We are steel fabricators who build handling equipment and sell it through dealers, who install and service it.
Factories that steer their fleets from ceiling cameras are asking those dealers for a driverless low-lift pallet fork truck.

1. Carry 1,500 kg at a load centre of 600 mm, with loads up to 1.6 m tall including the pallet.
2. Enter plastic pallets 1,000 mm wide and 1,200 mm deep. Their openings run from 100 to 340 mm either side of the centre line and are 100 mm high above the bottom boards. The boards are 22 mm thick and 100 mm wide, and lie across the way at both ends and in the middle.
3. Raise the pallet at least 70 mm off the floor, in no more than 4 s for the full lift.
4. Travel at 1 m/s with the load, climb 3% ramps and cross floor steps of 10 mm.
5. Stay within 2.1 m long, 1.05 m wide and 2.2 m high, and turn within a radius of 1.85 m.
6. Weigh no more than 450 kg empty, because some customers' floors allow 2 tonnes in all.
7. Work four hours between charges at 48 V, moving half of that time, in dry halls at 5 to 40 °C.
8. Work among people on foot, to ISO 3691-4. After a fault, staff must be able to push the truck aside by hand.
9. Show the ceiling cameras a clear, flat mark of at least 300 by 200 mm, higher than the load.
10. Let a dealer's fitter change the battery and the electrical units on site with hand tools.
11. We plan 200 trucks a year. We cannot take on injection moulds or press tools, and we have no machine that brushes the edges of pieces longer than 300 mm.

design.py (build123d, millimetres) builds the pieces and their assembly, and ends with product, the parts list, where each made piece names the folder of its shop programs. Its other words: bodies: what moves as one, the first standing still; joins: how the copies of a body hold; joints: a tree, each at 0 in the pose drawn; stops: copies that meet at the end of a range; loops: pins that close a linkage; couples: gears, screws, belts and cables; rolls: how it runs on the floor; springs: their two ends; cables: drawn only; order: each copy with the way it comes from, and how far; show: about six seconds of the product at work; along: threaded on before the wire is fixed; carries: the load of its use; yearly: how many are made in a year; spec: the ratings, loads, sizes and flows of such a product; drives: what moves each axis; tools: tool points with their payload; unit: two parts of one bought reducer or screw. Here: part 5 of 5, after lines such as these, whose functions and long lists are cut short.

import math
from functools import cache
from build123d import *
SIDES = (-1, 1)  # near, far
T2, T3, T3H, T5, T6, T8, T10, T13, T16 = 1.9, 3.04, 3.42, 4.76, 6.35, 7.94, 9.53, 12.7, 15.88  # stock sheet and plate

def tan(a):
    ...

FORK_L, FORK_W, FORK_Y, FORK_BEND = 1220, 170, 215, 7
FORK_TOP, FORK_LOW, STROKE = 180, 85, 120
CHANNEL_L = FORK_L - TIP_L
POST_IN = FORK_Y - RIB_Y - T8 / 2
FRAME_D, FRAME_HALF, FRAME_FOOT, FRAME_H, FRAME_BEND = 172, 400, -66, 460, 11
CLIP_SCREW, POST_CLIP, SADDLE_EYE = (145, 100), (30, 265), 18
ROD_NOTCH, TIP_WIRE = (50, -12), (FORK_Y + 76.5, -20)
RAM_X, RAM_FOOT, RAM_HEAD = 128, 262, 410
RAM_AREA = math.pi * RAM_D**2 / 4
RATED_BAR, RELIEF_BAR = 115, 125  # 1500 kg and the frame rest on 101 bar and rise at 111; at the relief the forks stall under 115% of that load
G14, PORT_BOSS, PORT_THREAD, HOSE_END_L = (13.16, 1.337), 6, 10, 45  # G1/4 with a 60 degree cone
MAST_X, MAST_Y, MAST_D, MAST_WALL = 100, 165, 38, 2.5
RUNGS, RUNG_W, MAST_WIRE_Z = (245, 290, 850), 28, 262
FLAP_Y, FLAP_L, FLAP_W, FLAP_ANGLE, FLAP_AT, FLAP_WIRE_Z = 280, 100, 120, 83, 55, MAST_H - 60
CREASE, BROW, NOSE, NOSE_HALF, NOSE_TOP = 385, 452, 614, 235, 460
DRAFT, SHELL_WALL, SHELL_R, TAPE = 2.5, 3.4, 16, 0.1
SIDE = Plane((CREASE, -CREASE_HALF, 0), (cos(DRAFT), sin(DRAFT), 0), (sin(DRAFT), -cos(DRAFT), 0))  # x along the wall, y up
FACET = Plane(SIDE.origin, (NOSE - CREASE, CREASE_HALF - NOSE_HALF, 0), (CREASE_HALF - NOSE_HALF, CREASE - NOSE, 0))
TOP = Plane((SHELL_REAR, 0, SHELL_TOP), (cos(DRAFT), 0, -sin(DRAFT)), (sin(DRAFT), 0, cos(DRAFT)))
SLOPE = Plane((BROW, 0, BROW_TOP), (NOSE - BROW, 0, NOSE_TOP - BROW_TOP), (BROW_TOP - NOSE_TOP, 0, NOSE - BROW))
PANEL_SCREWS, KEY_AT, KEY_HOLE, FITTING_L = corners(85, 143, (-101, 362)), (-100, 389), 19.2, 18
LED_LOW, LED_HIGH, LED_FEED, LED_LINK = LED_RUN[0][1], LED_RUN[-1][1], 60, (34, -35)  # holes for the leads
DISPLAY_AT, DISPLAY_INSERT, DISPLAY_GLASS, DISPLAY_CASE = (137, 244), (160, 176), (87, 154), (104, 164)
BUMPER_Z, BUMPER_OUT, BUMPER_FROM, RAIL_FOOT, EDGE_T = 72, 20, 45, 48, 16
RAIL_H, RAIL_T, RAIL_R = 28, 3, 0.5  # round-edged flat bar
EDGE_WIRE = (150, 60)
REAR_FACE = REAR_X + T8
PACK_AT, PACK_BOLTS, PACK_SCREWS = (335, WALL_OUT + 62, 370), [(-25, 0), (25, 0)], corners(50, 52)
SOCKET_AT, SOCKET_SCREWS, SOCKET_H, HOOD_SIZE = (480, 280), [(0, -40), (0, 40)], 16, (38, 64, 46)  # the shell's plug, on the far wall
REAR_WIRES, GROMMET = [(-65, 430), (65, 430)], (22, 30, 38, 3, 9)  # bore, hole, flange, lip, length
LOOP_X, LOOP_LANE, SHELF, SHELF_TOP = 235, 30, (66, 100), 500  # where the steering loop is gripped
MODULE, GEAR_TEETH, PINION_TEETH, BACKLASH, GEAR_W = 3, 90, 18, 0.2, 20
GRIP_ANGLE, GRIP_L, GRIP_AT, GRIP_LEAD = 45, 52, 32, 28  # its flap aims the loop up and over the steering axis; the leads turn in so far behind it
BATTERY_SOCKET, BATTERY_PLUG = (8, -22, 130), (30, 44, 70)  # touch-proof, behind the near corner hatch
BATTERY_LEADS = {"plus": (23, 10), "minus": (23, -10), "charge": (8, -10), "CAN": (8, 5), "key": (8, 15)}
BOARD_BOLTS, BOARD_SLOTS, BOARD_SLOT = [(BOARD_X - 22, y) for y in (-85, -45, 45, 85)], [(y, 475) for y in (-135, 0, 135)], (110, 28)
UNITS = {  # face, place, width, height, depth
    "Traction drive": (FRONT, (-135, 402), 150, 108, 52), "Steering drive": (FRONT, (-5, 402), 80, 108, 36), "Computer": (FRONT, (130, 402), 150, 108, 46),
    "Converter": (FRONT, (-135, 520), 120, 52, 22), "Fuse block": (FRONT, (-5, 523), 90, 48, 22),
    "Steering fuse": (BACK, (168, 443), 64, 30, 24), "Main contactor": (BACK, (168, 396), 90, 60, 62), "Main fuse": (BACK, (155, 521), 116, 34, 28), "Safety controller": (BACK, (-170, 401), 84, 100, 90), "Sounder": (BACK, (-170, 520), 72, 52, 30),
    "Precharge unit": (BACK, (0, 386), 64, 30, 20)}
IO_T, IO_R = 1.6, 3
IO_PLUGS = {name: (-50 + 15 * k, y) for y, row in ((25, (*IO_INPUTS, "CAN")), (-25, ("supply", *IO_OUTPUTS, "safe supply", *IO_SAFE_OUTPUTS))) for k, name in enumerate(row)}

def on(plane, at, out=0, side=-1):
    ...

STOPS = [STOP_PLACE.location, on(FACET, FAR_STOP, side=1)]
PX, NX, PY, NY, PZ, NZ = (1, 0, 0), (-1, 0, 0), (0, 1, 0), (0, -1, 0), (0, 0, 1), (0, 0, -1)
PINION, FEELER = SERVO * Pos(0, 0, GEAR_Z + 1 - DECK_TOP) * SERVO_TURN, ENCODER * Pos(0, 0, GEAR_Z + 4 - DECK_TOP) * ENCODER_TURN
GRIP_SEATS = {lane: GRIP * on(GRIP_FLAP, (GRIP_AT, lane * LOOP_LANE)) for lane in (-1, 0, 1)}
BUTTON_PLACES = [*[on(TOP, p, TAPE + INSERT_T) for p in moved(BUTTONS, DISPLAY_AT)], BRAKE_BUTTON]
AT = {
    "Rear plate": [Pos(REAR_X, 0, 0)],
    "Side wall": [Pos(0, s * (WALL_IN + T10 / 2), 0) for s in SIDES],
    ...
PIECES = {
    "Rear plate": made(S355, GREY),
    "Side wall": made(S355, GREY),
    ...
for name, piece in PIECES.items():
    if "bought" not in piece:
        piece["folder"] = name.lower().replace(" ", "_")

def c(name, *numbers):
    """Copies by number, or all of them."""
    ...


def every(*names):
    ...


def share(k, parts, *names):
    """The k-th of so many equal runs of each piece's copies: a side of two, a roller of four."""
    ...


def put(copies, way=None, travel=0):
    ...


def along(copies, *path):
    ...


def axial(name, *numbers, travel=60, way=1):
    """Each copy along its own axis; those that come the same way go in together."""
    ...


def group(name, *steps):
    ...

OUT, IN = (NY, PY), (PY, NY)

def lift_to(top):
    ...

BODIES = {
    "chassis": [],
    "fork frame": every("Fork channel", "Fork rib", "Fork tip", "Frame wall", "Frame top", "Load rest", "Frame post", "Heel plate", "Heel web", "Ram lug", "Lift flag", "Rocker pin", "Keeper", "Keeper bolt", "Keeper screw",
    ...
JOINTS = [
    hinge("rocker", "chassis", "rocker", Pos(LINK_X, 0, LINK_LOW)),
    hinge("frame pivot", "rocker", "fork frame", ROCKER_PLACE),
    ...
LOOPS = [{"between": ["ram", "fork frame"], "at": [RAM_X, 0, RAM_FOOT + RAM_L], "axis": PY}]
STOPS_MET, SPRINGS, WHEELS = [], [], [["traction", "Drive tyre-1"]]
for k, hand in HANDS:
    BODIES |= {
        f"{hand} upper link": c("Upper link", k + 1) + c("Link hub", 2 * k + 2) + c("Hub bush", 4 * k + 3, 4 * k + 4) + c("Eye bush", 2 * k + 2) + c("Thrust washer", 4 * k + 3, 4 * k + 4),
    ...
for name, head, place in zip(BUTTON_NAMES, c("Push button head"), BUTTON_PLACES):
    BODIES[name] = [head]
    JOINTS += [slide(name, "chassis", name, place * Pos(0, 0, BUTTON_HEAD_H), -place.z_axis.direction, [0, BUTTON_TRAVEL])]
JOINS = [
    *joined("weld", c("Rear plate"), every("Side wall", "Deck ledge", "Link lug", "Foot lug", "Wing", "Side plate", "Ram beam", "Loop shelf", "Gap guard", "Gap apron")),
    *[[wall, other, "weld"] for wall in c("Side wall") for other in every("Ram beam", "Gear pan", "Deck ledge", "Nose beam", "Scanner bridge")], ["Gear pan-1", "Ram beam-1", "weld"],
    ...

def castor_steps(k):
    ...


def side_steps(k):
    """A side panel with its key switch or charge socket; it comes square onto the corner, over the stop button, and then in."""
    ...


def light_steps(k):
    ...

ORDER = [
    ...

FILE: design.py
    group("frame", put(c("Frame wall")), put(c("Frame post"), PX, 200), put(every("Heel plate", "Heel web"), PX, 200), put(c("Ram lug"), PX, 200), put(c("Lift flag"), PX, 150), put(c("Frame top"), PZ, 50),
          *[put([f"@fork {k + 1}"], NX, 50) for k in (0, 1)], put(c("Tip sensor"), NX, 60), along(c("Sensor nut", 1, 2), (35, 0, 0), (0, 0, -60)),
          put(c("Pallet sensor"), PX, 200), put(c("Sensor nut", 3), PX, 200), put(c("Wire strip"), NZ, 60),
          put(c("Small grommet", 1, 2), PX, 200), put(["@rocker"], PX, 200), *axial("Rocker pin", travel=300), *axial("Keeper"), *axial("Keeper screw"), *axial("Keeper bolt"),
          *[along(c("Cable saddle", k + 1, k + 3), (0, -SIDES[k] * 45, 0), (200, 0, 0)) for k in (0, 1)], *axial("Saddle screw"),
          *[step for k in (0, 1) for step in (put([f"@link {k + 1}"], PX, 200), *axial("Upper pin", k + 1, travel=155))], *axial("Upper circlip", travel=20, way=-1),
          *[put([f"@leg {k + 1}"], NZ, 150) for k in (0, 1)], *axial("Arm pin", travel=170), *axial("Arm circlip", travel=20, way=-1), *axial("Clevis pin", travel=50), *axial("Clevis ring", travel=20, way=-1),
          *axial("Blanking plug", travel=20)),
    put(["@frame"], NX, 300), *[along(c("Link pin", 2 * k + j + 1), (0, SIDES[k] * 60, 0), (0, 0, SIDES[j] * 220)) for k in (0, 1) for j in (0, 1)], *axial("Link pin screw", 1, 2, 3, 4, travel=30),
    along(c("Link pin", 6), (0, 45, 0), (-180, 0, 0)), along(c("Link pin screw", 6), (0, 20, 0), (-180, 0, 0)), put(c("Load rest"), NX, 50), *axial("Rest screw"),
    put(c("Deck"), PX, 420), *axial("Deck bolt"),
    put(c("Grommet"), PX, 20), *axial("Large gland", 1), *axial("Small gland", 1, 2), *axial("Proximity switch"), *axial("Switch nut"),
    group("power pack", put(c("Pump block")), put(c("Pump motor"), PZ, 30), put(c("Oil tank"), NZ, 80), *axial("Pack screw", travel=170), *axial("Lowering valve")), put(["@power pack"], PX, 350), *axial("Pack bolt"), *axial("Hose end", 2, travel=12),
    put(every("Slewing outer ring", "Slewing inner ring"), NZ, 300), *axial("Slewing screw"),
    group("gear", put(c("Steering gear")), put(c("Stop pin"), PZ, 50)), put(["@gear"], NZ, 300), *axial("Gear screw"), *axial("Stop screw"),
    put(c("Gear shield"), NZ, 300), put(every("Gearbox housing", "Gearbox input", "Gearbox layshaft", "Gearbox output"), NZ, 350), *axial("Gearbox screw"),
    along(every("Drive hub", "Drive tyre"), (0, -70, 0), (0, 0, -250)), *axial("Wheel bolt", travel=40),
    put(c("Motor adapter"), PZ, 350), *axial("Adapter screw"),
    group("motor", put(every("Motor housing", "Motor stator", "Motor rotor", "Brake magnet", "Brake disc", "Motor encoder")), put(c("Key", 1), PX, 100),
          put(c("Cable arm"), PX, 100), *axial("Cable arm screw"), *axial("Large gland", 2), *axial("Small gland", 3, 4)), put(["@motor"], PZ, 400), *axial("Motor screw"),
    group("servo", put(every("Steering servo case", "Steering servo shaft")), put(c("Key", 2), PINION.x_axis.direction, 80), put(c("Steering pinion"), NZ, 60), *axial("Pinion set screw")),
    put(["@servo"], PZ, 420), *axial("Servo screw"),
    group("encoder", put(every("Steering encoder case", "Steering encoder shaft")), put(c("Measuring gear"), NZ, 60), *axial("Gear set screw")), put(["@encoder"], PZ, 420), *axial("Encoder screw"),
    put(c("Harness fence"), PZ, 350), *axial("Fence screw"),
    *castor_steps(0), *castor_steps(1), put(c("Scanner"), PX, 120), *axial("Scanner screw"), *axial("Shell socket"), *axial("Socket screw"),
    along(c("Battery tray"), (0, 0, 5), (300, 0, 0)), *axial("Tray screw"), put(c("Battery"), PZ, 480),
    group("strap", put(c("Battery strap")), put(c("Battery pad"), NZ, 30)), put(["@strap"], PZ, 480), *axial("Strap screw", travel=30),
    group("electrics", put(c("Electrical panel")), *axial("Slot trim"), *[step for name in UNITS for step in axial(name, travel=120)], *axial("Unit screw", travel=120), *axial("Standoff"), *axial("IO board"), *axial("Board screw")),
    put(["@electrics"], PZ, 350), *axial("Panel foot screw"),
    group("display", put(c("Top insert")), *axial("Display", way=-1)),
    group("camera", put(c("Camera hood")), put(c("Camera"), PX, 50), *axial("Camera screw"), put(c("Camera visor"), PZ, 20)),
    group("shell", put(c("Shell")), *light_steps(0), *light_steps(1), put(["@display"], TOP.z_dir, 60), put(["@camera"], SLOPE.z_dir, 60), *axial("Hood screw", travel=30), *axial("Nose insert"),
          *[put(share(k, 3, "Push button body", "Push button head"), place.z_axis.direction, 60) for k, place in enumerate(BUTTON_PLACES)], *axial("Push button nut", travel=40, way=-1),
          *axial("Stop legend"), *[put(c("Stop button body", k + 1) + c("Stop button head", k + 1), STOPS[k].z_axis.direction, 60) for k in (0, 1)], *axial("Stop button nut", travel=30, way=-1),
          *axial("Stop button contacts", travel=30, way=-1), *axial("Stub aerial"), *axial("Aerial nut", travel=30, way=-1)),
    put(["@shell"], PX, 500), *axial("Nose washer"), *axial("Nose screw"), *axial("Shell plug", travel=200), along(c("Battery plug"), (16, 0, 0), (60, -66, 0), (0, -100, 0)), *side_steps(0), *side_steps(1),
    group("rail", put(c("Bumper rail")), put(c("Rail cleat"), PZ, 40), put(c("Safety edge"), PX, 250)),
    group("bumper", put(c("Bumper plate")), put(["@rail"], NZ, 50), *axial("Cleat screw")), put(["@bumper"], NZ, 100), *axial("Bumper washer"), *axial("Bumper bolt"),
    group("mast", put(c("Mast rung", 1)), *[put(c("Mast tube", k + 1), OUT[k], 50) for k in (0, 1)], put(c("Mast rung", 2, 3), PZ, 1000), put(c("Mast foot"), NZ, 30),
          put(c("Mast gusset", 1, 3), PX, 60), put(c("Mast gusset", 2, 4), NX, 60), put(c("Mast head"), PZ, 30), *axial("Small grommet", 3, 4, 5, 6, travel=20), *[put(share(k, 2, "Mast rivet", "Rivet mandrel"), IN[k], 60) for k in (0, 1)],
          *axial("Mast aerial"), *axial("Beacon"), *axial("Beacon screw"), *axial("Flank scanner"), *axial("Flank screw"), *axial("Flank nut", travel=20)),
    put(["@mast"], PZ, 100), *axial("Mast screw"),
]

# The harness. A run is a list of corners on one body; between two runs the cable hangs free.
# Plugs, lugs and the ties that bundle it to the chassis are not drawn

RED, SHEATH, ORANGE, SIGNAL = "red rubber", "black rubber", "orange rubber", "grey rubber"
BEND = 3.05  # radius in diameters


def cable(d, finish, *runs):
    through = []
    for body, points in runs:
        points = [Vector(p) for p in points]
        ways = [(b - a).normalized() for a, b in zip(points, points[1:])]
        marks = [(points[0], ways[0])]
        for p, a, b in zip(points[1:], ways, ways[1:]):
            reach = BEND * d * tan(a.get_angle(b) / 2)
            marks += [(p - a * reach, a), (p + b * reach, b)] if reach > 0.8 else [(p, (a + b).normalized())]
        marks += [(points[-1], ways[-1])]
        through += [[body, list(p), list(way)] for k, (p, way) in enumerate(marks) if k == 0 or (p - marks[k - 1][0]).length > 0.05]
    return {"d": d, "finish": finish, "through": through}


def wire(d, finish, *points):
    return cable(d, finish, ("chassis", points))


def at(name, *point, copy=1):
    return (AT[name][copy - 1] * Pos(*point)).position


def terminal(name, along, row=0):
    (_, z), _, h, deep = UNITS[name][1:]
    return at(name, along, (h / 2 - 11) * (1 if z < BOARD_SLOTS[0][1] else -1) + row, deep)


def plug(name):
    return at("IO board", *IO_PLUGS[name], IO_T)


def battery(name):
    return at("Battery plug", *BATTERY_LEADS[name], BATTERY_PLUG[2] / 2)


def socket(up):
    return at("Shell socket", HOOD_SIZE[0] / 2, -up, SOCKET_H - 5)


def hood(i, j):
    return at("Shell plug", 10 * i, -HOOD_SIZE[1] / 2, HOOD_SIZE[2] / 2 + 2 + 10 * j)


def led(plane, u, z, side, deep=0):
    return on(plane, (u, z), TAPE - deep, side).position


def lift_lane(s, i, j):
    """One of the four places in a grommet of the rear plate."""
    return REAR_FACE, s * (REAR_WIRES[1][0] + 5 * j), REAR_WIRES[1][1] + 5 * i


def over_lift(s, i, j, frame_run, *chassis_run):
    """Down through the saddle on the inner post, in a loop to the grommet, and on through the chassis."""
    x, y, z = POST_CLIP[0] + 2.05 * i, s * (POST_IN - SADDLE_EYE + 2.05 * j), FORK_TOP + POST_CLIP[1]
    _, way, high = lift_lane(s, i, j)
    return cable(4, SIGNAL, ("fork frame", [*frame_run, (x, y, frame_run[-1][2]), (x, y, z - 15)]), ("chassis", [(150 - 5 * i, way, REAR_WIRES[1][1] - 45), (150 - 5 * i, way, high), *chassis_run]))


def from_tip(s):
    y, z, saddle = s * TIP_WIRE[0], FORK_TOP + TIP_WIRE[1], (CLIP_SCREW[0], s * (FRAME_HALF - T6 - SADDLE_EYE))
    sensor = at("Tip sensor", 0, 0, 38, copy=1 + (s > 0))
    return [sensor, sensor + (14, 0, 0), (-CHANNEL_L - 8, y - 10 * s, z), (12 - CHANNEL_L, y, z), (40, y, z), (*saddle, z), (*saddle, 330), (95, saddle[1], 330), (95, s * 110, 330), (95, s * 110, 490)]


def from_pallet_sensor():
    _, y, z = sensor = at("Pallet sensor", 0, 0, 38)
    return [sensor, (55, y, z), (55, y, z + 30), (10, y, z + 30), (10, y, 480)]


def down_mast(s, out, z):
    return [(MAST_X, s * (MAST_Y + out), z), (MAST_X, s * (POST_IN - SADDLE_EYE + 2), z)]


def from_flank(s):
    """Round the flap's edge, under the scanner's plane, and down the tube."""
    z = FORK_TOP + FRAME_H + FLAP_WIRE_Z
    return [*[at("Flank scanner", u, 0, up, copy=1 + (s > 0)) for u, up in ((35, 18), (65, 18), (65, -25))], (MAST_X, s * (MAST_Y + 70), z), (MAST_X, s * MAST_Y, z), *down_mast(s, 6, 600)]


def past_grip(lane, by, aside=0):
    return (GRIP_SEATS[lane] * Pos(0, aside, by)).position


def over_steering(d, finish, unit_run, lane, *chassis_run):
    """Drag-chain cable: up the motor, through its gland on the cable arm, and in a free arch over the steering axis to its gland on the shelf."""
    return cable(d, finish, ("drive unit", [*unit_run, past_grip(lane, -GRIP_LEAD), past_grip(lane, GRIP_LEAD)]), ("chassis", [(LOOP_X, lane * LOOP_LANE, SHELF_TOP + GRIP_LEAD), *chassis_run]))


MAST_WIRE = FORK_TOP + FRAME_H + MAST_WIRE_Z

# Rails: 48 V from the battery's plug, which is the isolator; the key switch closes the battery's own contactor. 100 A fuse, through the main contactor to the traction drive and the pump motor
#   (16 and 10 mm2), and through a 15 A fuse to the steering drive; 10 A fuse to the converter, and to the precharge relay, which fills the drives' capacitors before the contactor closes.
#   24 V, 10 A, through the fuse block to computer (3 A), IO board (4 A), safety controller (4 A) and the logic of both drives (2 A each); 5 V and 3.3 V on the IO board.
# Traction motor (35 A, 80 A peak) and its encoder: traction drive. Its spring brake (24 V 0.8 A): the safety controller's safe brake output, which switches and tests both poles of the coil;
#   no drive can hold the brake open. Three cables over the steering axis.
# Steering servo (6 A, 15 A peak) with its encoder: steering drive, one hybrid cable. Display, camera, Wi-Fi aerial: computer, which also feeds them.
# Light strips, beacon, sounder: outputs of the IO board; pump contactor and lowering valve too, fed through the safety controller's relay. Lift and steering switches, pallet and pressure sensors: its inputs.
#   A pallet that asks more than 117 bar (1600 kg) cuts the pump; it is set down again, and the truck does not drive with it.
# Stop buttons, three scanners, safety edge, tip sensors, steering encoder, radio stop, brake release button: safety controller, two channels each. It sets the scanners' fields by speed and steering angle,
#   holds the truck to 0.3 m/s forks first and beyond 10 degrees of steering, and gives the computer warning fields and state by Ethernet.
#   The low scanner sees 106 degrees each way, over nose and corners to the curtains; these run along body, frame and empty forks, and stay on while the lift moves.
#   A scanner or tip sensor at once cuts the supply of pump and lowering valve, so the forks stand; the drives brake, and then lose their torque and the brake its coil; the main contactor stays in.
#   A stop button, the edge, the radio stop or a drive that fails to slow does the same, drops the contactor too, and holds until the reset button and then the start button are pressed.
#   To push the truck by hand, the brake release button on the far shoulder opens the brake only while it is held, with the contactor out and below 0.5 m/s; a reset must follow.
#   The battery keeps the charge socket dead until the charger's pilot pin is made.
# CAN joins computer, IO board, both drives and battery. Thin cables hold supply and return together, but for the single leads that are named plus or minus.
CABLES = [
    over_steering(12, ORANGE, [at("Motor housing", 75, 0, 162), at("Motor housing", 75, 0, 175)], 0, (235, 0, 435), (235, -110, 435), (455, -110, 435), (455, -110, 355), (455, -225, 355), (600, -225, 355), (600, -85, 355), (600, -85, 445), terminal("Traction drive", 50)),  # traction motor
    over_steering(6, SIGNAL, [*[at("Motor encoder", x, 0, 18) for x in (42, 68)], past_grip(1, -GRIP_LEAD, 38)], 1, (235, 30, 395), (235, -220, 395), (235, -220, 340), (530, -220, 340), (530, -100, 340), (580, -100, 340), (580, -100, 445), terminal("Traction drive", 35)),  # motor encoder
    over_steering(5, SHEATH, [at("Brake magnet", x, -17, 29) for x in (60, 80)], -1, (235, -30, 476), (200, -30, 476), (200, 180, 476), (345, 180, 476), (345, 180, 445), terminal("Safety controller", -10, 5)),  # brake coil, on the safe brake output
    wire(8, ORANGE, terminal("Steering drive", 0), (580, -5, 445), (580, 225, 445), (500, 225, 445), (500, 225, 510), (450, 225, 510), (450, 125, 510), at("Steering servo case", 46, 0, 180)),  # steering servo
    wire(9, RED, battery("plus"), (420, -340, 455), (420, -265, 455), (495, -265, 455), (495, -265, 515), (435, -265, 515), (435, -190, 515), terminal("Main fuse", 35)),  # battery to main fuse
    wire(9, SHEATH, battery("minus"), (420, -360, 515), (420, -175, 515), terminal("Main fuse", 20)),  # battery to minus bar
    wire(9, RED, terminal("Main fuse", 5), (395, -160, 515), (395, -220, 515), (395, -220, 415), (395, -145, 415), terminal("Main contactor", -23)),  # main fuse to contactor
    wire(9, RED, terminal("Main contactor", 12), (405, -180, 415), (405, -245, 415), (405, -245, 340), (585, -245, 340), (585, -185, 340), (585, -185, 445), terminal("Traction drive", -50)),  # contactor to traction drive
    wire(9, SHEATH, terminal("Main fuse", -10), (385, -145, 515), (385, -230, 515), (385, -230, 445), (590, -230, 445), (590, -170, 445), terminal("Traction drive", -35)),  # minus bar to traction drive
    wire(7, RED, terminal("Main contactor", 2), (415, -170, 415), (415, -170, 345), (470, -170, 345), (470, 215, 345), (345, 215, 345), (345, 215, 570), (345, 370, 570), at("Pump motor", 11, 74, 177)),  # contactor to pump motor
    wire(7, SHEATH, terminal("Main fuse", -25), (325, -130, 515), (325, -130, 575), (200, -130, 575), (200, 370, 575), (325, 370, 575), at("Pump motor", -11, 74, 177)),  # minus bar to pump motor
    wire(8, SHEATH, at("Charge socket", 0, 0, -FITTING_L), (285, 405, 390), (285, 405, 270), (235, 405, 270), (235, 405, 585), (200, 355, 585), (200, -235, 585), (200, -235, 530), (405, -235, 530), (405, -300, 530), (405, -300, 400), (405, -360, 400), battery("charge")),  # charge lead, with a loop that lets the panel come off
    wire(3, SIGNAL, at("Key switch", 0, 0, -FITTING_L), (285, -420, 390), (285, -420, 270), (315, -420, 270), (315, -420, 400), (375, -420, 400), (375, -420, 295), (405, -420, 295), (405, -315, 295), (405, -315, 385), (405, -335, 385), battery("key")),  # key switch, with a like loop
    wire(4, RED, terminal("Main contactor", 22, 5), (425, -190, 420), (425, -190, 445), (425, -160, 445), terminal("Steering fuse", -8, -2)),  # contactor to steering fuse, plus
    wire(4, RED, terminal("Steering fuse", 7, -2), (460, -175, 445), (460, -175, 470), (555, -175, 470), (555, -25, 470), (555, -25, 440), terminal("Steering drive", -20, -5)),  # steering fuse to its drive, plus
    wire(4, SHEATH, terminal("Traction drive", 15, 5), (585, -120, 450), (585, -70, 450), (555, -70, 450), (555, -25, 450), terminal("Steering drive", -20, 5)),  # steering drive, minus
    wire(4, RED, terminal("Main fuse", -35, 5), (455, -120, 520), (455, -120, 545), (455, -95, 545), (455, -95, 390), (455, -10, 390), terminal("Precharge unit", 10)),  # precharge from the 10 A fuse, plus
    wire(4, RED, terminal("Precharge unit", 0), (455, 0, 390), (455, 25, 390), (480, 25, 390), (480, 25, 345), (480, -190, 345), (425, -190, 345), (425, -190, 410), terminal("Main contactor", 22, -5)),  # precharge to the drives, plus
    wire(5, SHEATH, terminal("Main fuse", -35, -5), (455, -120, 510), (455, -120, 470), (545, -120, 470), (545, -165, 470), (545, -165, 505), terminal("Converter", -30)),  # 48 V to the converter
    wire(5, SHEATH, terminal("Converter", 30), (545, -105, 505), (545, -70, 505), (545, -70, 470), (545, -30, 470), (545, -30, 510), terminal("Fuse block", -25)),  # 24 V to the fuse block
    wire(4, SHEATH, terminal("Fuse block", 25), (540, 20, 510), (540, 20, 470), (540, 80, 470), (540, 80, 495), plug("supply")),  # 24 V to the IO board
    wire(4, SHEATH, terminal("Fuse block", 15), (565, 10, 510), (565, 80, 510), (565, 80, 445), terminal("Computer", -50)),  # 24 V to the computer
    wire(4, SHEATH, terminal("Fuse block", 5), (540, 0, 510), (540, 0, 470), (495, 0, 470), (495, 0, 445), (495, 105, 445), (395, 105, 445), (395, 150, 445), terminal("Safety controller", 20, 5)),  # 24 V to the safety controller
    wire(4, SHEATH, terminal("Fuse block", -5), (560, -10, 510), (560, -40, 510), (560, -40, 450), (560, -15, 450), terminal("Steering drive", -10, 5)),  # 24 V to the steering drive's logic
    wire(4, SHEATH, terminal("Fuse block", -15), (540, -20, 510), (540, -20, 475), (540, -130, 475), (570, -130, 475), (570, -130, 450), terminal("Traction drive", 5, 5)),  # 24 V to the traction drive's logic
    wire(4, SIGNAL, plug("CAN"), (530, 170, 545), (530, 205, 545), (530, 205, 445), (565, 205, 445), (565, 180, 445), terminal("Computer", 50)),  # CAN
    wire(4, SIGNAL, terminal("Computer", -40), (565, 90, 445), (565, 90, 415), (565, 15, 415), (565, 15, 440), terminal("Steering drive", 20, -5)),  # CAN
    wire(4, SIGNAL, terminal("Steering drive", -10, -5), (600, -15, 440), (600, -120, 440), terminal("Traction drive", 15, -5)),  # CAN
    wire(4, SIGNAL, terminal("Traction drive", -20), (570, -155, 445), (570, -155, 390), (570, -255, 390), (405, -255, 390), (405, -345, 390), battery("CAN")),  # CAN
    wire(4, SIGNAL, terminal("Safety controller", -20, 5), (395, 190, 445), (395, 190, 475), (395, 145, 475), (500, 145, 475), (500, 170, 475), (565, 170, 475), (565, 170, 445), terminal("Computer", 40)),  # Ethernet
    wire(4, SIGNAL, terminal("Safety controller", 15, 5), (390, 155, 445), (390, 105, 445), (390, 105, 475), (510, 105, 475), (510, -145, 475), (570, -145, 475), (570, -145, 445), terminal("Traction drive", -10)),  # torque off, and speed
    wire(4, SIGNAL, terminal("Safety controller", 10, 5), (385, 160, 445), (385, 110, 445), (385, 110, 475), (515, 110, 475), (515, 10, 475), (555, 10, 475), (555, 10, 450), terminal("Steering drive", 15, 5)),  # torque off
    wire(4, SHEATH, terminal("Safety controller", 20, -5), (395, 150, 435), (395, 110, 435), (490, 110, 435), (490, 110, 465), (490, -155, 465), (425, -155, 465), (425, -155, 415), terminal("Main contactor", -13)),  # contactor's coil and mirror contact
    wire(4, SHEATH, terminal("Safety controller", 15, -5), (390, 155, 435), (390, 105, 435), (490, 105, 435), (490, 10, 435), (465, 10, 435), (465, 10, 390), terminal("Precharge unit", -10)),  # precharge relay's coil
    wire(4, SHEATH, terminal("Safety controller", -15, 5), (395, 185, 445), (395, 185, 470), (395, 140, 470), (530, 140, 470), (530, 140, 495), plug("safe supply")),  # safe supply of pump and valve, which every stop and every field cuts
    wire(4, SIGNAL, at("Scanner", -10, -35, 20), (565, 220, 130), (595, 220, 130), (595, 220, 335), (395, 220, 335), (395, 175, 335), (395, 175, 435), terminal("Safety controller", -5, -5)),  # scanner; the lead stays above its plane
    wire(4, SIGNAL, (NOSE + BUMPER_OUT + RAIL_T, *EDGE_WIRE), (425, 150, 60), (425, 240, 60), (425, 240, 165), (475, 240, 165), (475, 240, 230), (405, 240, 230), (405, 240, 410), (405, 170, 410), (380, 170, 410), (380, 170, 435), terminal("Safety controller", 0, -5)),  # safety edge; the lead rises behind the scanner's field
    wire(4, SIGNAL, at("Steering encoder case", 0, 0, 72), (270, -125, 485), (270, 90, 485), (270, 90, 435), (305, 90, 435), (305, 160, 435), terminal("Safety controller", 10, -5)),  # steering encoder
    over_lift(-1, 1, -1, from_tip(-1), (205, -60, 435), (205, -60, 480), (205, 165, 480), (295, 165, 480), (295, 165, 445), terminal("Safety controller", 5, 5)),  # near tip sensor
    over_lift(1, 1, -1, from_tip(1), (315, 60, 435), (315, 60, 410), (315, 170, 410), (315, 170, 445), terminal("Safety controller", 0, 5)),  # far tip sensor
    over_lift(-1, 1, 1, from_flank(-1), (210, -70, 435), (210, -70, 475), (210, 165, 475), (285, 165, 475), (285, 165, 435), terminal("Safety controller", 5, -5)),  # near flank scanner
    over_lift(1, 1, 1, from_flank(1), (320, 70, 435), (320, 70, 410), (320, 175, 410), (320, 175, 445), terminal("Safety controller", -5, 5)),  # far flank scanner
    over_lift(-1, -1, -1, from_pallet_sensor(), (300, -60, 425), (300, 90, 425), (460, 90, 425), (460, 90, 470), (535, 90, 470), (535, 140, 470), (535, 140, 545), plug("pallet")),  # pallet sensor
    over_lift(-1, -1, 1, [at("Beacon", 0, 4.5, 0), *down_mast(-1, 0, 612)], (300, -70, 425), (300, -70, 470), (300, -105, 470), (510, -105, 470), (510, -5, 470), (545, -5, 470), (545, 110, 470), (545, 110, 495), plug("beacon")),  # beacon
    over_lift(1, -1, 1, [at("Mast aerial", 0, 0, -T6 - 4), (MAST_X, 0, MAST_WIRE), (MAST_X, MAST_Y, MAST_WIRE), *down_mast(1, 0, 612)], (205, 70, 425), (205, 70, 340), (205, 220, 340), (565, 220, 340), (565, 110, 340), (565, 110, 445), terminal("Computer", -20)),  # Wi-Fi aerial
    wire(4, SIGNAL, at("Proximity switch", 0, 0, 50), (236, -121, 365), (236, -121, 390), (236, -95, 390), (495, -95, 390), (495, -95, 480), (530, -95, 480), (530, -95, 545), (530, 80, 545), plug("lift down")),  # lift down
    wire(4, SIGNAL, at("Proximity switch", 0, 0, 50, copy=2), (300, -121, 485), (330, -115, 480), (535, -115, 480), (535, -115, 545), (535, 95, 545), plug("lift up")),  # lift up
    wire(4, SIGNAL, at("Proximity switch", 0, 0, 50, copy=3), (360, -115, 385), (325, -115, 385), (325, -90, 385), (495, -90, 385), (495, -90, 480), (495, 35, 480), (530, 35, 480), (530, 35, 520), (530, 110, 520), (530, 110, 545), plug("steering near")),  # steering near
    wire(4, SIGNAL, at("Proximity switch", 0, 0, 50, copy=4), (360, 115, 475), (505, 115, 475), (505, 150, 475), (535, 150, 475), (535, 150, 545), (535, 125, 545), plug("steering far")),  # steering far
    wire(4, SIGNAL, at("Pump block", -30, 100, 0), (305, 410, 370), (305, 410, 395), (400, 410, 395), (400, 295, 395), (400, 295, 545), (400, 220, 545), (535, 220, 545), (535, 155, 545), plug("pressure")),  # pressure sensor
    wire(4, SHEATH, at("Lowering valve", 0, -44, 29), (345, 385, 465), (395, 385, 465), (395, 235, 465), (535, 235, 465), (535, 235, 495), (535, 170, 495), plug("valve")),  # lowering valve
    wire(4, SHEATH, at("Pump motor", 0, 90, 135), (335, 400, 505), (335, 400, 470), (395, 400, 470), (395, 240, 470), (540, 240, 470), (540, 240, 495), (540, 155, 495), plug("pump")),  # pump contactor
    wire(4, SHEATH, terminal("Sounder", 0), (455, 170, 505), (455, 170, 470), (530, 170, 470), (530, 95, 470), (530, 95, 495), plug("sounder")),  # sounder
    wire(6, SIGNAL, socket(20), (520, 245, 300), (520, 245, 340), (420, 245, 340), (420, 245, 435), (380, 245, 435), (380, 190, 435), terminal("Safety controller", -20, -5)),  # shell socket: stop buttons and push buttons
    wire(3, SHEATH, socket(10), (525, 245, 290), (525, 245, 355), (525, 220, 355), (400, 220, 355), (400, 180, 355), (400, 180, 435), terminal("Safety controller", -10, -5)),  # shell socket: radio stop
    wire(4, SHEATH, socket(0), (555, 245, 280), (555, 245, 345), (555, 125, 345), (555, 125, 495), plug("lights")),  # shell socket: lights
    wire(5, SHEATH, socket(-10), (570, 245, 270), (570, 245, 340), (570, 155, 340), (570, 155, 445), terminal("Computer", 25)),  # shell socket: display
    wire(4, SHEATH, socket(-20), (590, 245, 260), (590, 245, 345), (565, 245, 345), (565, 140, 345), (565, 140, 445), terminal("Computer", 10)),  # shell socket: camera
    # The shell's own leads are clipped inside it, and come off with it at one plug behind the far corner hatch
    wire(4, SIGNAL, at("Stop button contacts", 5, 14, -46, copy=2), (420, 325, 455), (420, 285, 455), (470, 285, 455), hood(-1, 1)),  # far stop button
    wire(4, SHEATH, led(FACET, LED_FEED, LED_HIGH, 1), (420, 390, 590), (420, 390, 445), (420, 345, 445), (480, 345, 445), (480, 285, 445), hood(0, 1)),  # far lights
    wire(5, SHEATH, at("Display", DISPLAY_CASE[0] / 2, 0, -15), (450, 245, 650), (450, 330, 650), (450, 330, 600), (490, 330, 600), (490, 330, 425), (490, 285, 425), hood(1, 1)),  # display
    wire(4, SIGNAL, at("Push button body", 0, 0, -33), (370, 210, 600), (490, 210, 600), (490, 325, 600), (490, 325, 440), (490, 275, 440), hood(1, 0)),  # reset button
    wire(4, SIGNAL, at("Push button body", 0, 0, -33, copy=2), (370, 280, 610), (480, 280, 610), (480, 340, 610), (480, 340, 450), (480, 275, 450), hood(0, 0)),  # start button
    wire(4, SIGNAL, *[at("Push button body", 0, 0, z, copy=3) for z in (-33, -55)], (435, 380, 600), (435, 335, 600), (485, 335, 600), (485, 335, 445), (485, 280, 445), hood(0.5, 0.5)),  # brake release button
    wire(4, SHEATH, at("Camera", -15, 35, -12.5), (480, 35, 580), (505, 35, 580), (505, 320, 580), (505, 320, 455), (470, 320, 455), (470, 275, 455), hood(-1, 0)),  # camera
    wire(4, SIGNAL, at("Stop button contacts", 5, 14, -46), (295, -365, 605), (330, -365, 605), (330, -365, 650), (450, -365, 650), (450, -365, 595), (450, -335, 595), (490, -335, 595), (490, 315, 595), (490, 315, 445), (490, 265, 445), hood(1, -1)),  # near stop button

    wire(4, SHEATH, led(FACET, LED_FEED, LED_HIGH, -1), (420, -390, 590), (420, -355, 590), (470, -355, 590), (470, -355, 560), (470, -315, 560), (515, -315, 560), (515, 310, 560), (515, 310, 455), (480, 310, 455), (480, 265, 455), hood(0, -1)),  # near lights
    wire(3, SHEATH, at("Stub aerial", 0, 0, -14), (205, -330, 645), (455, -330, 645), (455, -330, 590), (495, -330, 590), (495, 265, 590), (495, 265, 455), (470, 265, 455), hood(-1, -1)),  # radio stop
    *[wire(1.6, finish, *[led(plane, LED_LINK[k], z + apart, s, deep) for plane, k, deep in ((FACET, 0, 0), (FACET, 0, 9), (SIDE, 1, 9), (SIDE, 1, 0))])
      for s in SIDES for z in (LED_LOW, LED_HIGH) for finish, apart in ((RED, 1), (SHEATH, -1))],  # light strip to light bars
    cable(12, SHEATH, ("ram barrel", [at("Hose end", 0, 0, HOSE_END_L + k) for k in (0, 5)]),
          ("chassis", [(RAM_X, PACK_AT[1] - 45, PACK_AT[2]), (RAM_X, *PACK_AT[1:]), at("Hose end", 0, 0, HOSE_END_L, copy=2)])),  # thermoplastic hydraulic hose DN6, 210 bar, which bends to 35
]

product = {
    "name": "Driverless low-lift pallet truck",
    "yearly": 200,
    "pieces": PIECES,
    "bodies": BODIES,
    "joins": JOINS,
    "joints": JOINTS,
    "loops": LOOPS,
    "stops": STOPS_MET,  # the lift ends inside its cylinder; the steering stops lie beyond the controller's range
    "springs": SPRINGS,
    "couples": [
        {"follows": "pinion", "drive": "steering", "ratio": -GEAR_TEETH / PINION_TEETH, "between": ["Steering pinion-1", "Steering gear-1"]},
        {"follows": "measuring gear", "drive": "steering", "ratio": -GEAR_TEETH / PINION_TEETH, "between": ["Measuring gear-1", "Steering gear-1"]},
        {"follows": "layshaft", "drive": "traction", "ratio": 7.5, "between": ["Gearbox layshaft-1", "Gearbox output-1"], "unit": True},
        {"follows": "traction rotor", "drive": "layshaft", "ratio": -4, "between": ["Gearbox input-1", "Gearbox layshaft-1"], "unit": True},
    ],
    "drives": [
        {"joint": "traction", "by": ["Motor stator-1", "Motor rotor-1"], "rated": 130, "peak": 300, "speed": 600, "brake": True},  # 4.8 N m through 30:1; body first, the brake stops the loaded truck from 1 m/s in 0.27 m
        {"joint": "steering", "by": ["Steering servo case-1", "Steering servo shaft-1"], "rated": 110, "peak": 250, "speed": 90},  # 0.64 N m through 40:1 and 5:1
        {"joint": "lift", "by": ["Ram barrel-1", "Ram-1"], "rated": round(RATED_BAR / 10 * RAM_AREA), "peak": round(RELIEF_BAR / 10 * RAM_AREA), "speed": 40, "brake": True},  # its brake is the check valve
    ],
    "tools": [{"on": copy, "at": [-600, s * FORK_Y, FORK_TOP], "payload_kg": 750} for copy, s in zip(c("Fork channel"), SIDES)],
    "carries": [{"on": c("Fork channel"), "newtons": 14715}],
    "rolls": {"along": PX, "wheels": WHEELS, "driven_by": "traction"},
    "cables": CABLES,
    "order": ORDER,
    "show": [
        *[{"move": lift_to(top), "seconds": 0.5, "steady": True} for top in (135, FORK_LOW)],
        {"move": {"traction": -300}, "seconds": 1.3},
        *[{"move": lift_to(top), "seconds": 0.5, "steady": True} for top in (130, 170, FORK_LOW + STROKE)],
        {"move": {"traction": 0}, "light": True, "seconds": 1.3},
        {"move": {"steering": 60}, "seconds": 0.7},
        {"move": {"steering": -45}, "seconds": 0.9},
        {"move": {"steering": 0, **lift_to(FORK_TOP)}, "seconds": 0.6},
    ],
    "spec": {"grams": 370000, "volts": 48, "run_hours": 4},
}
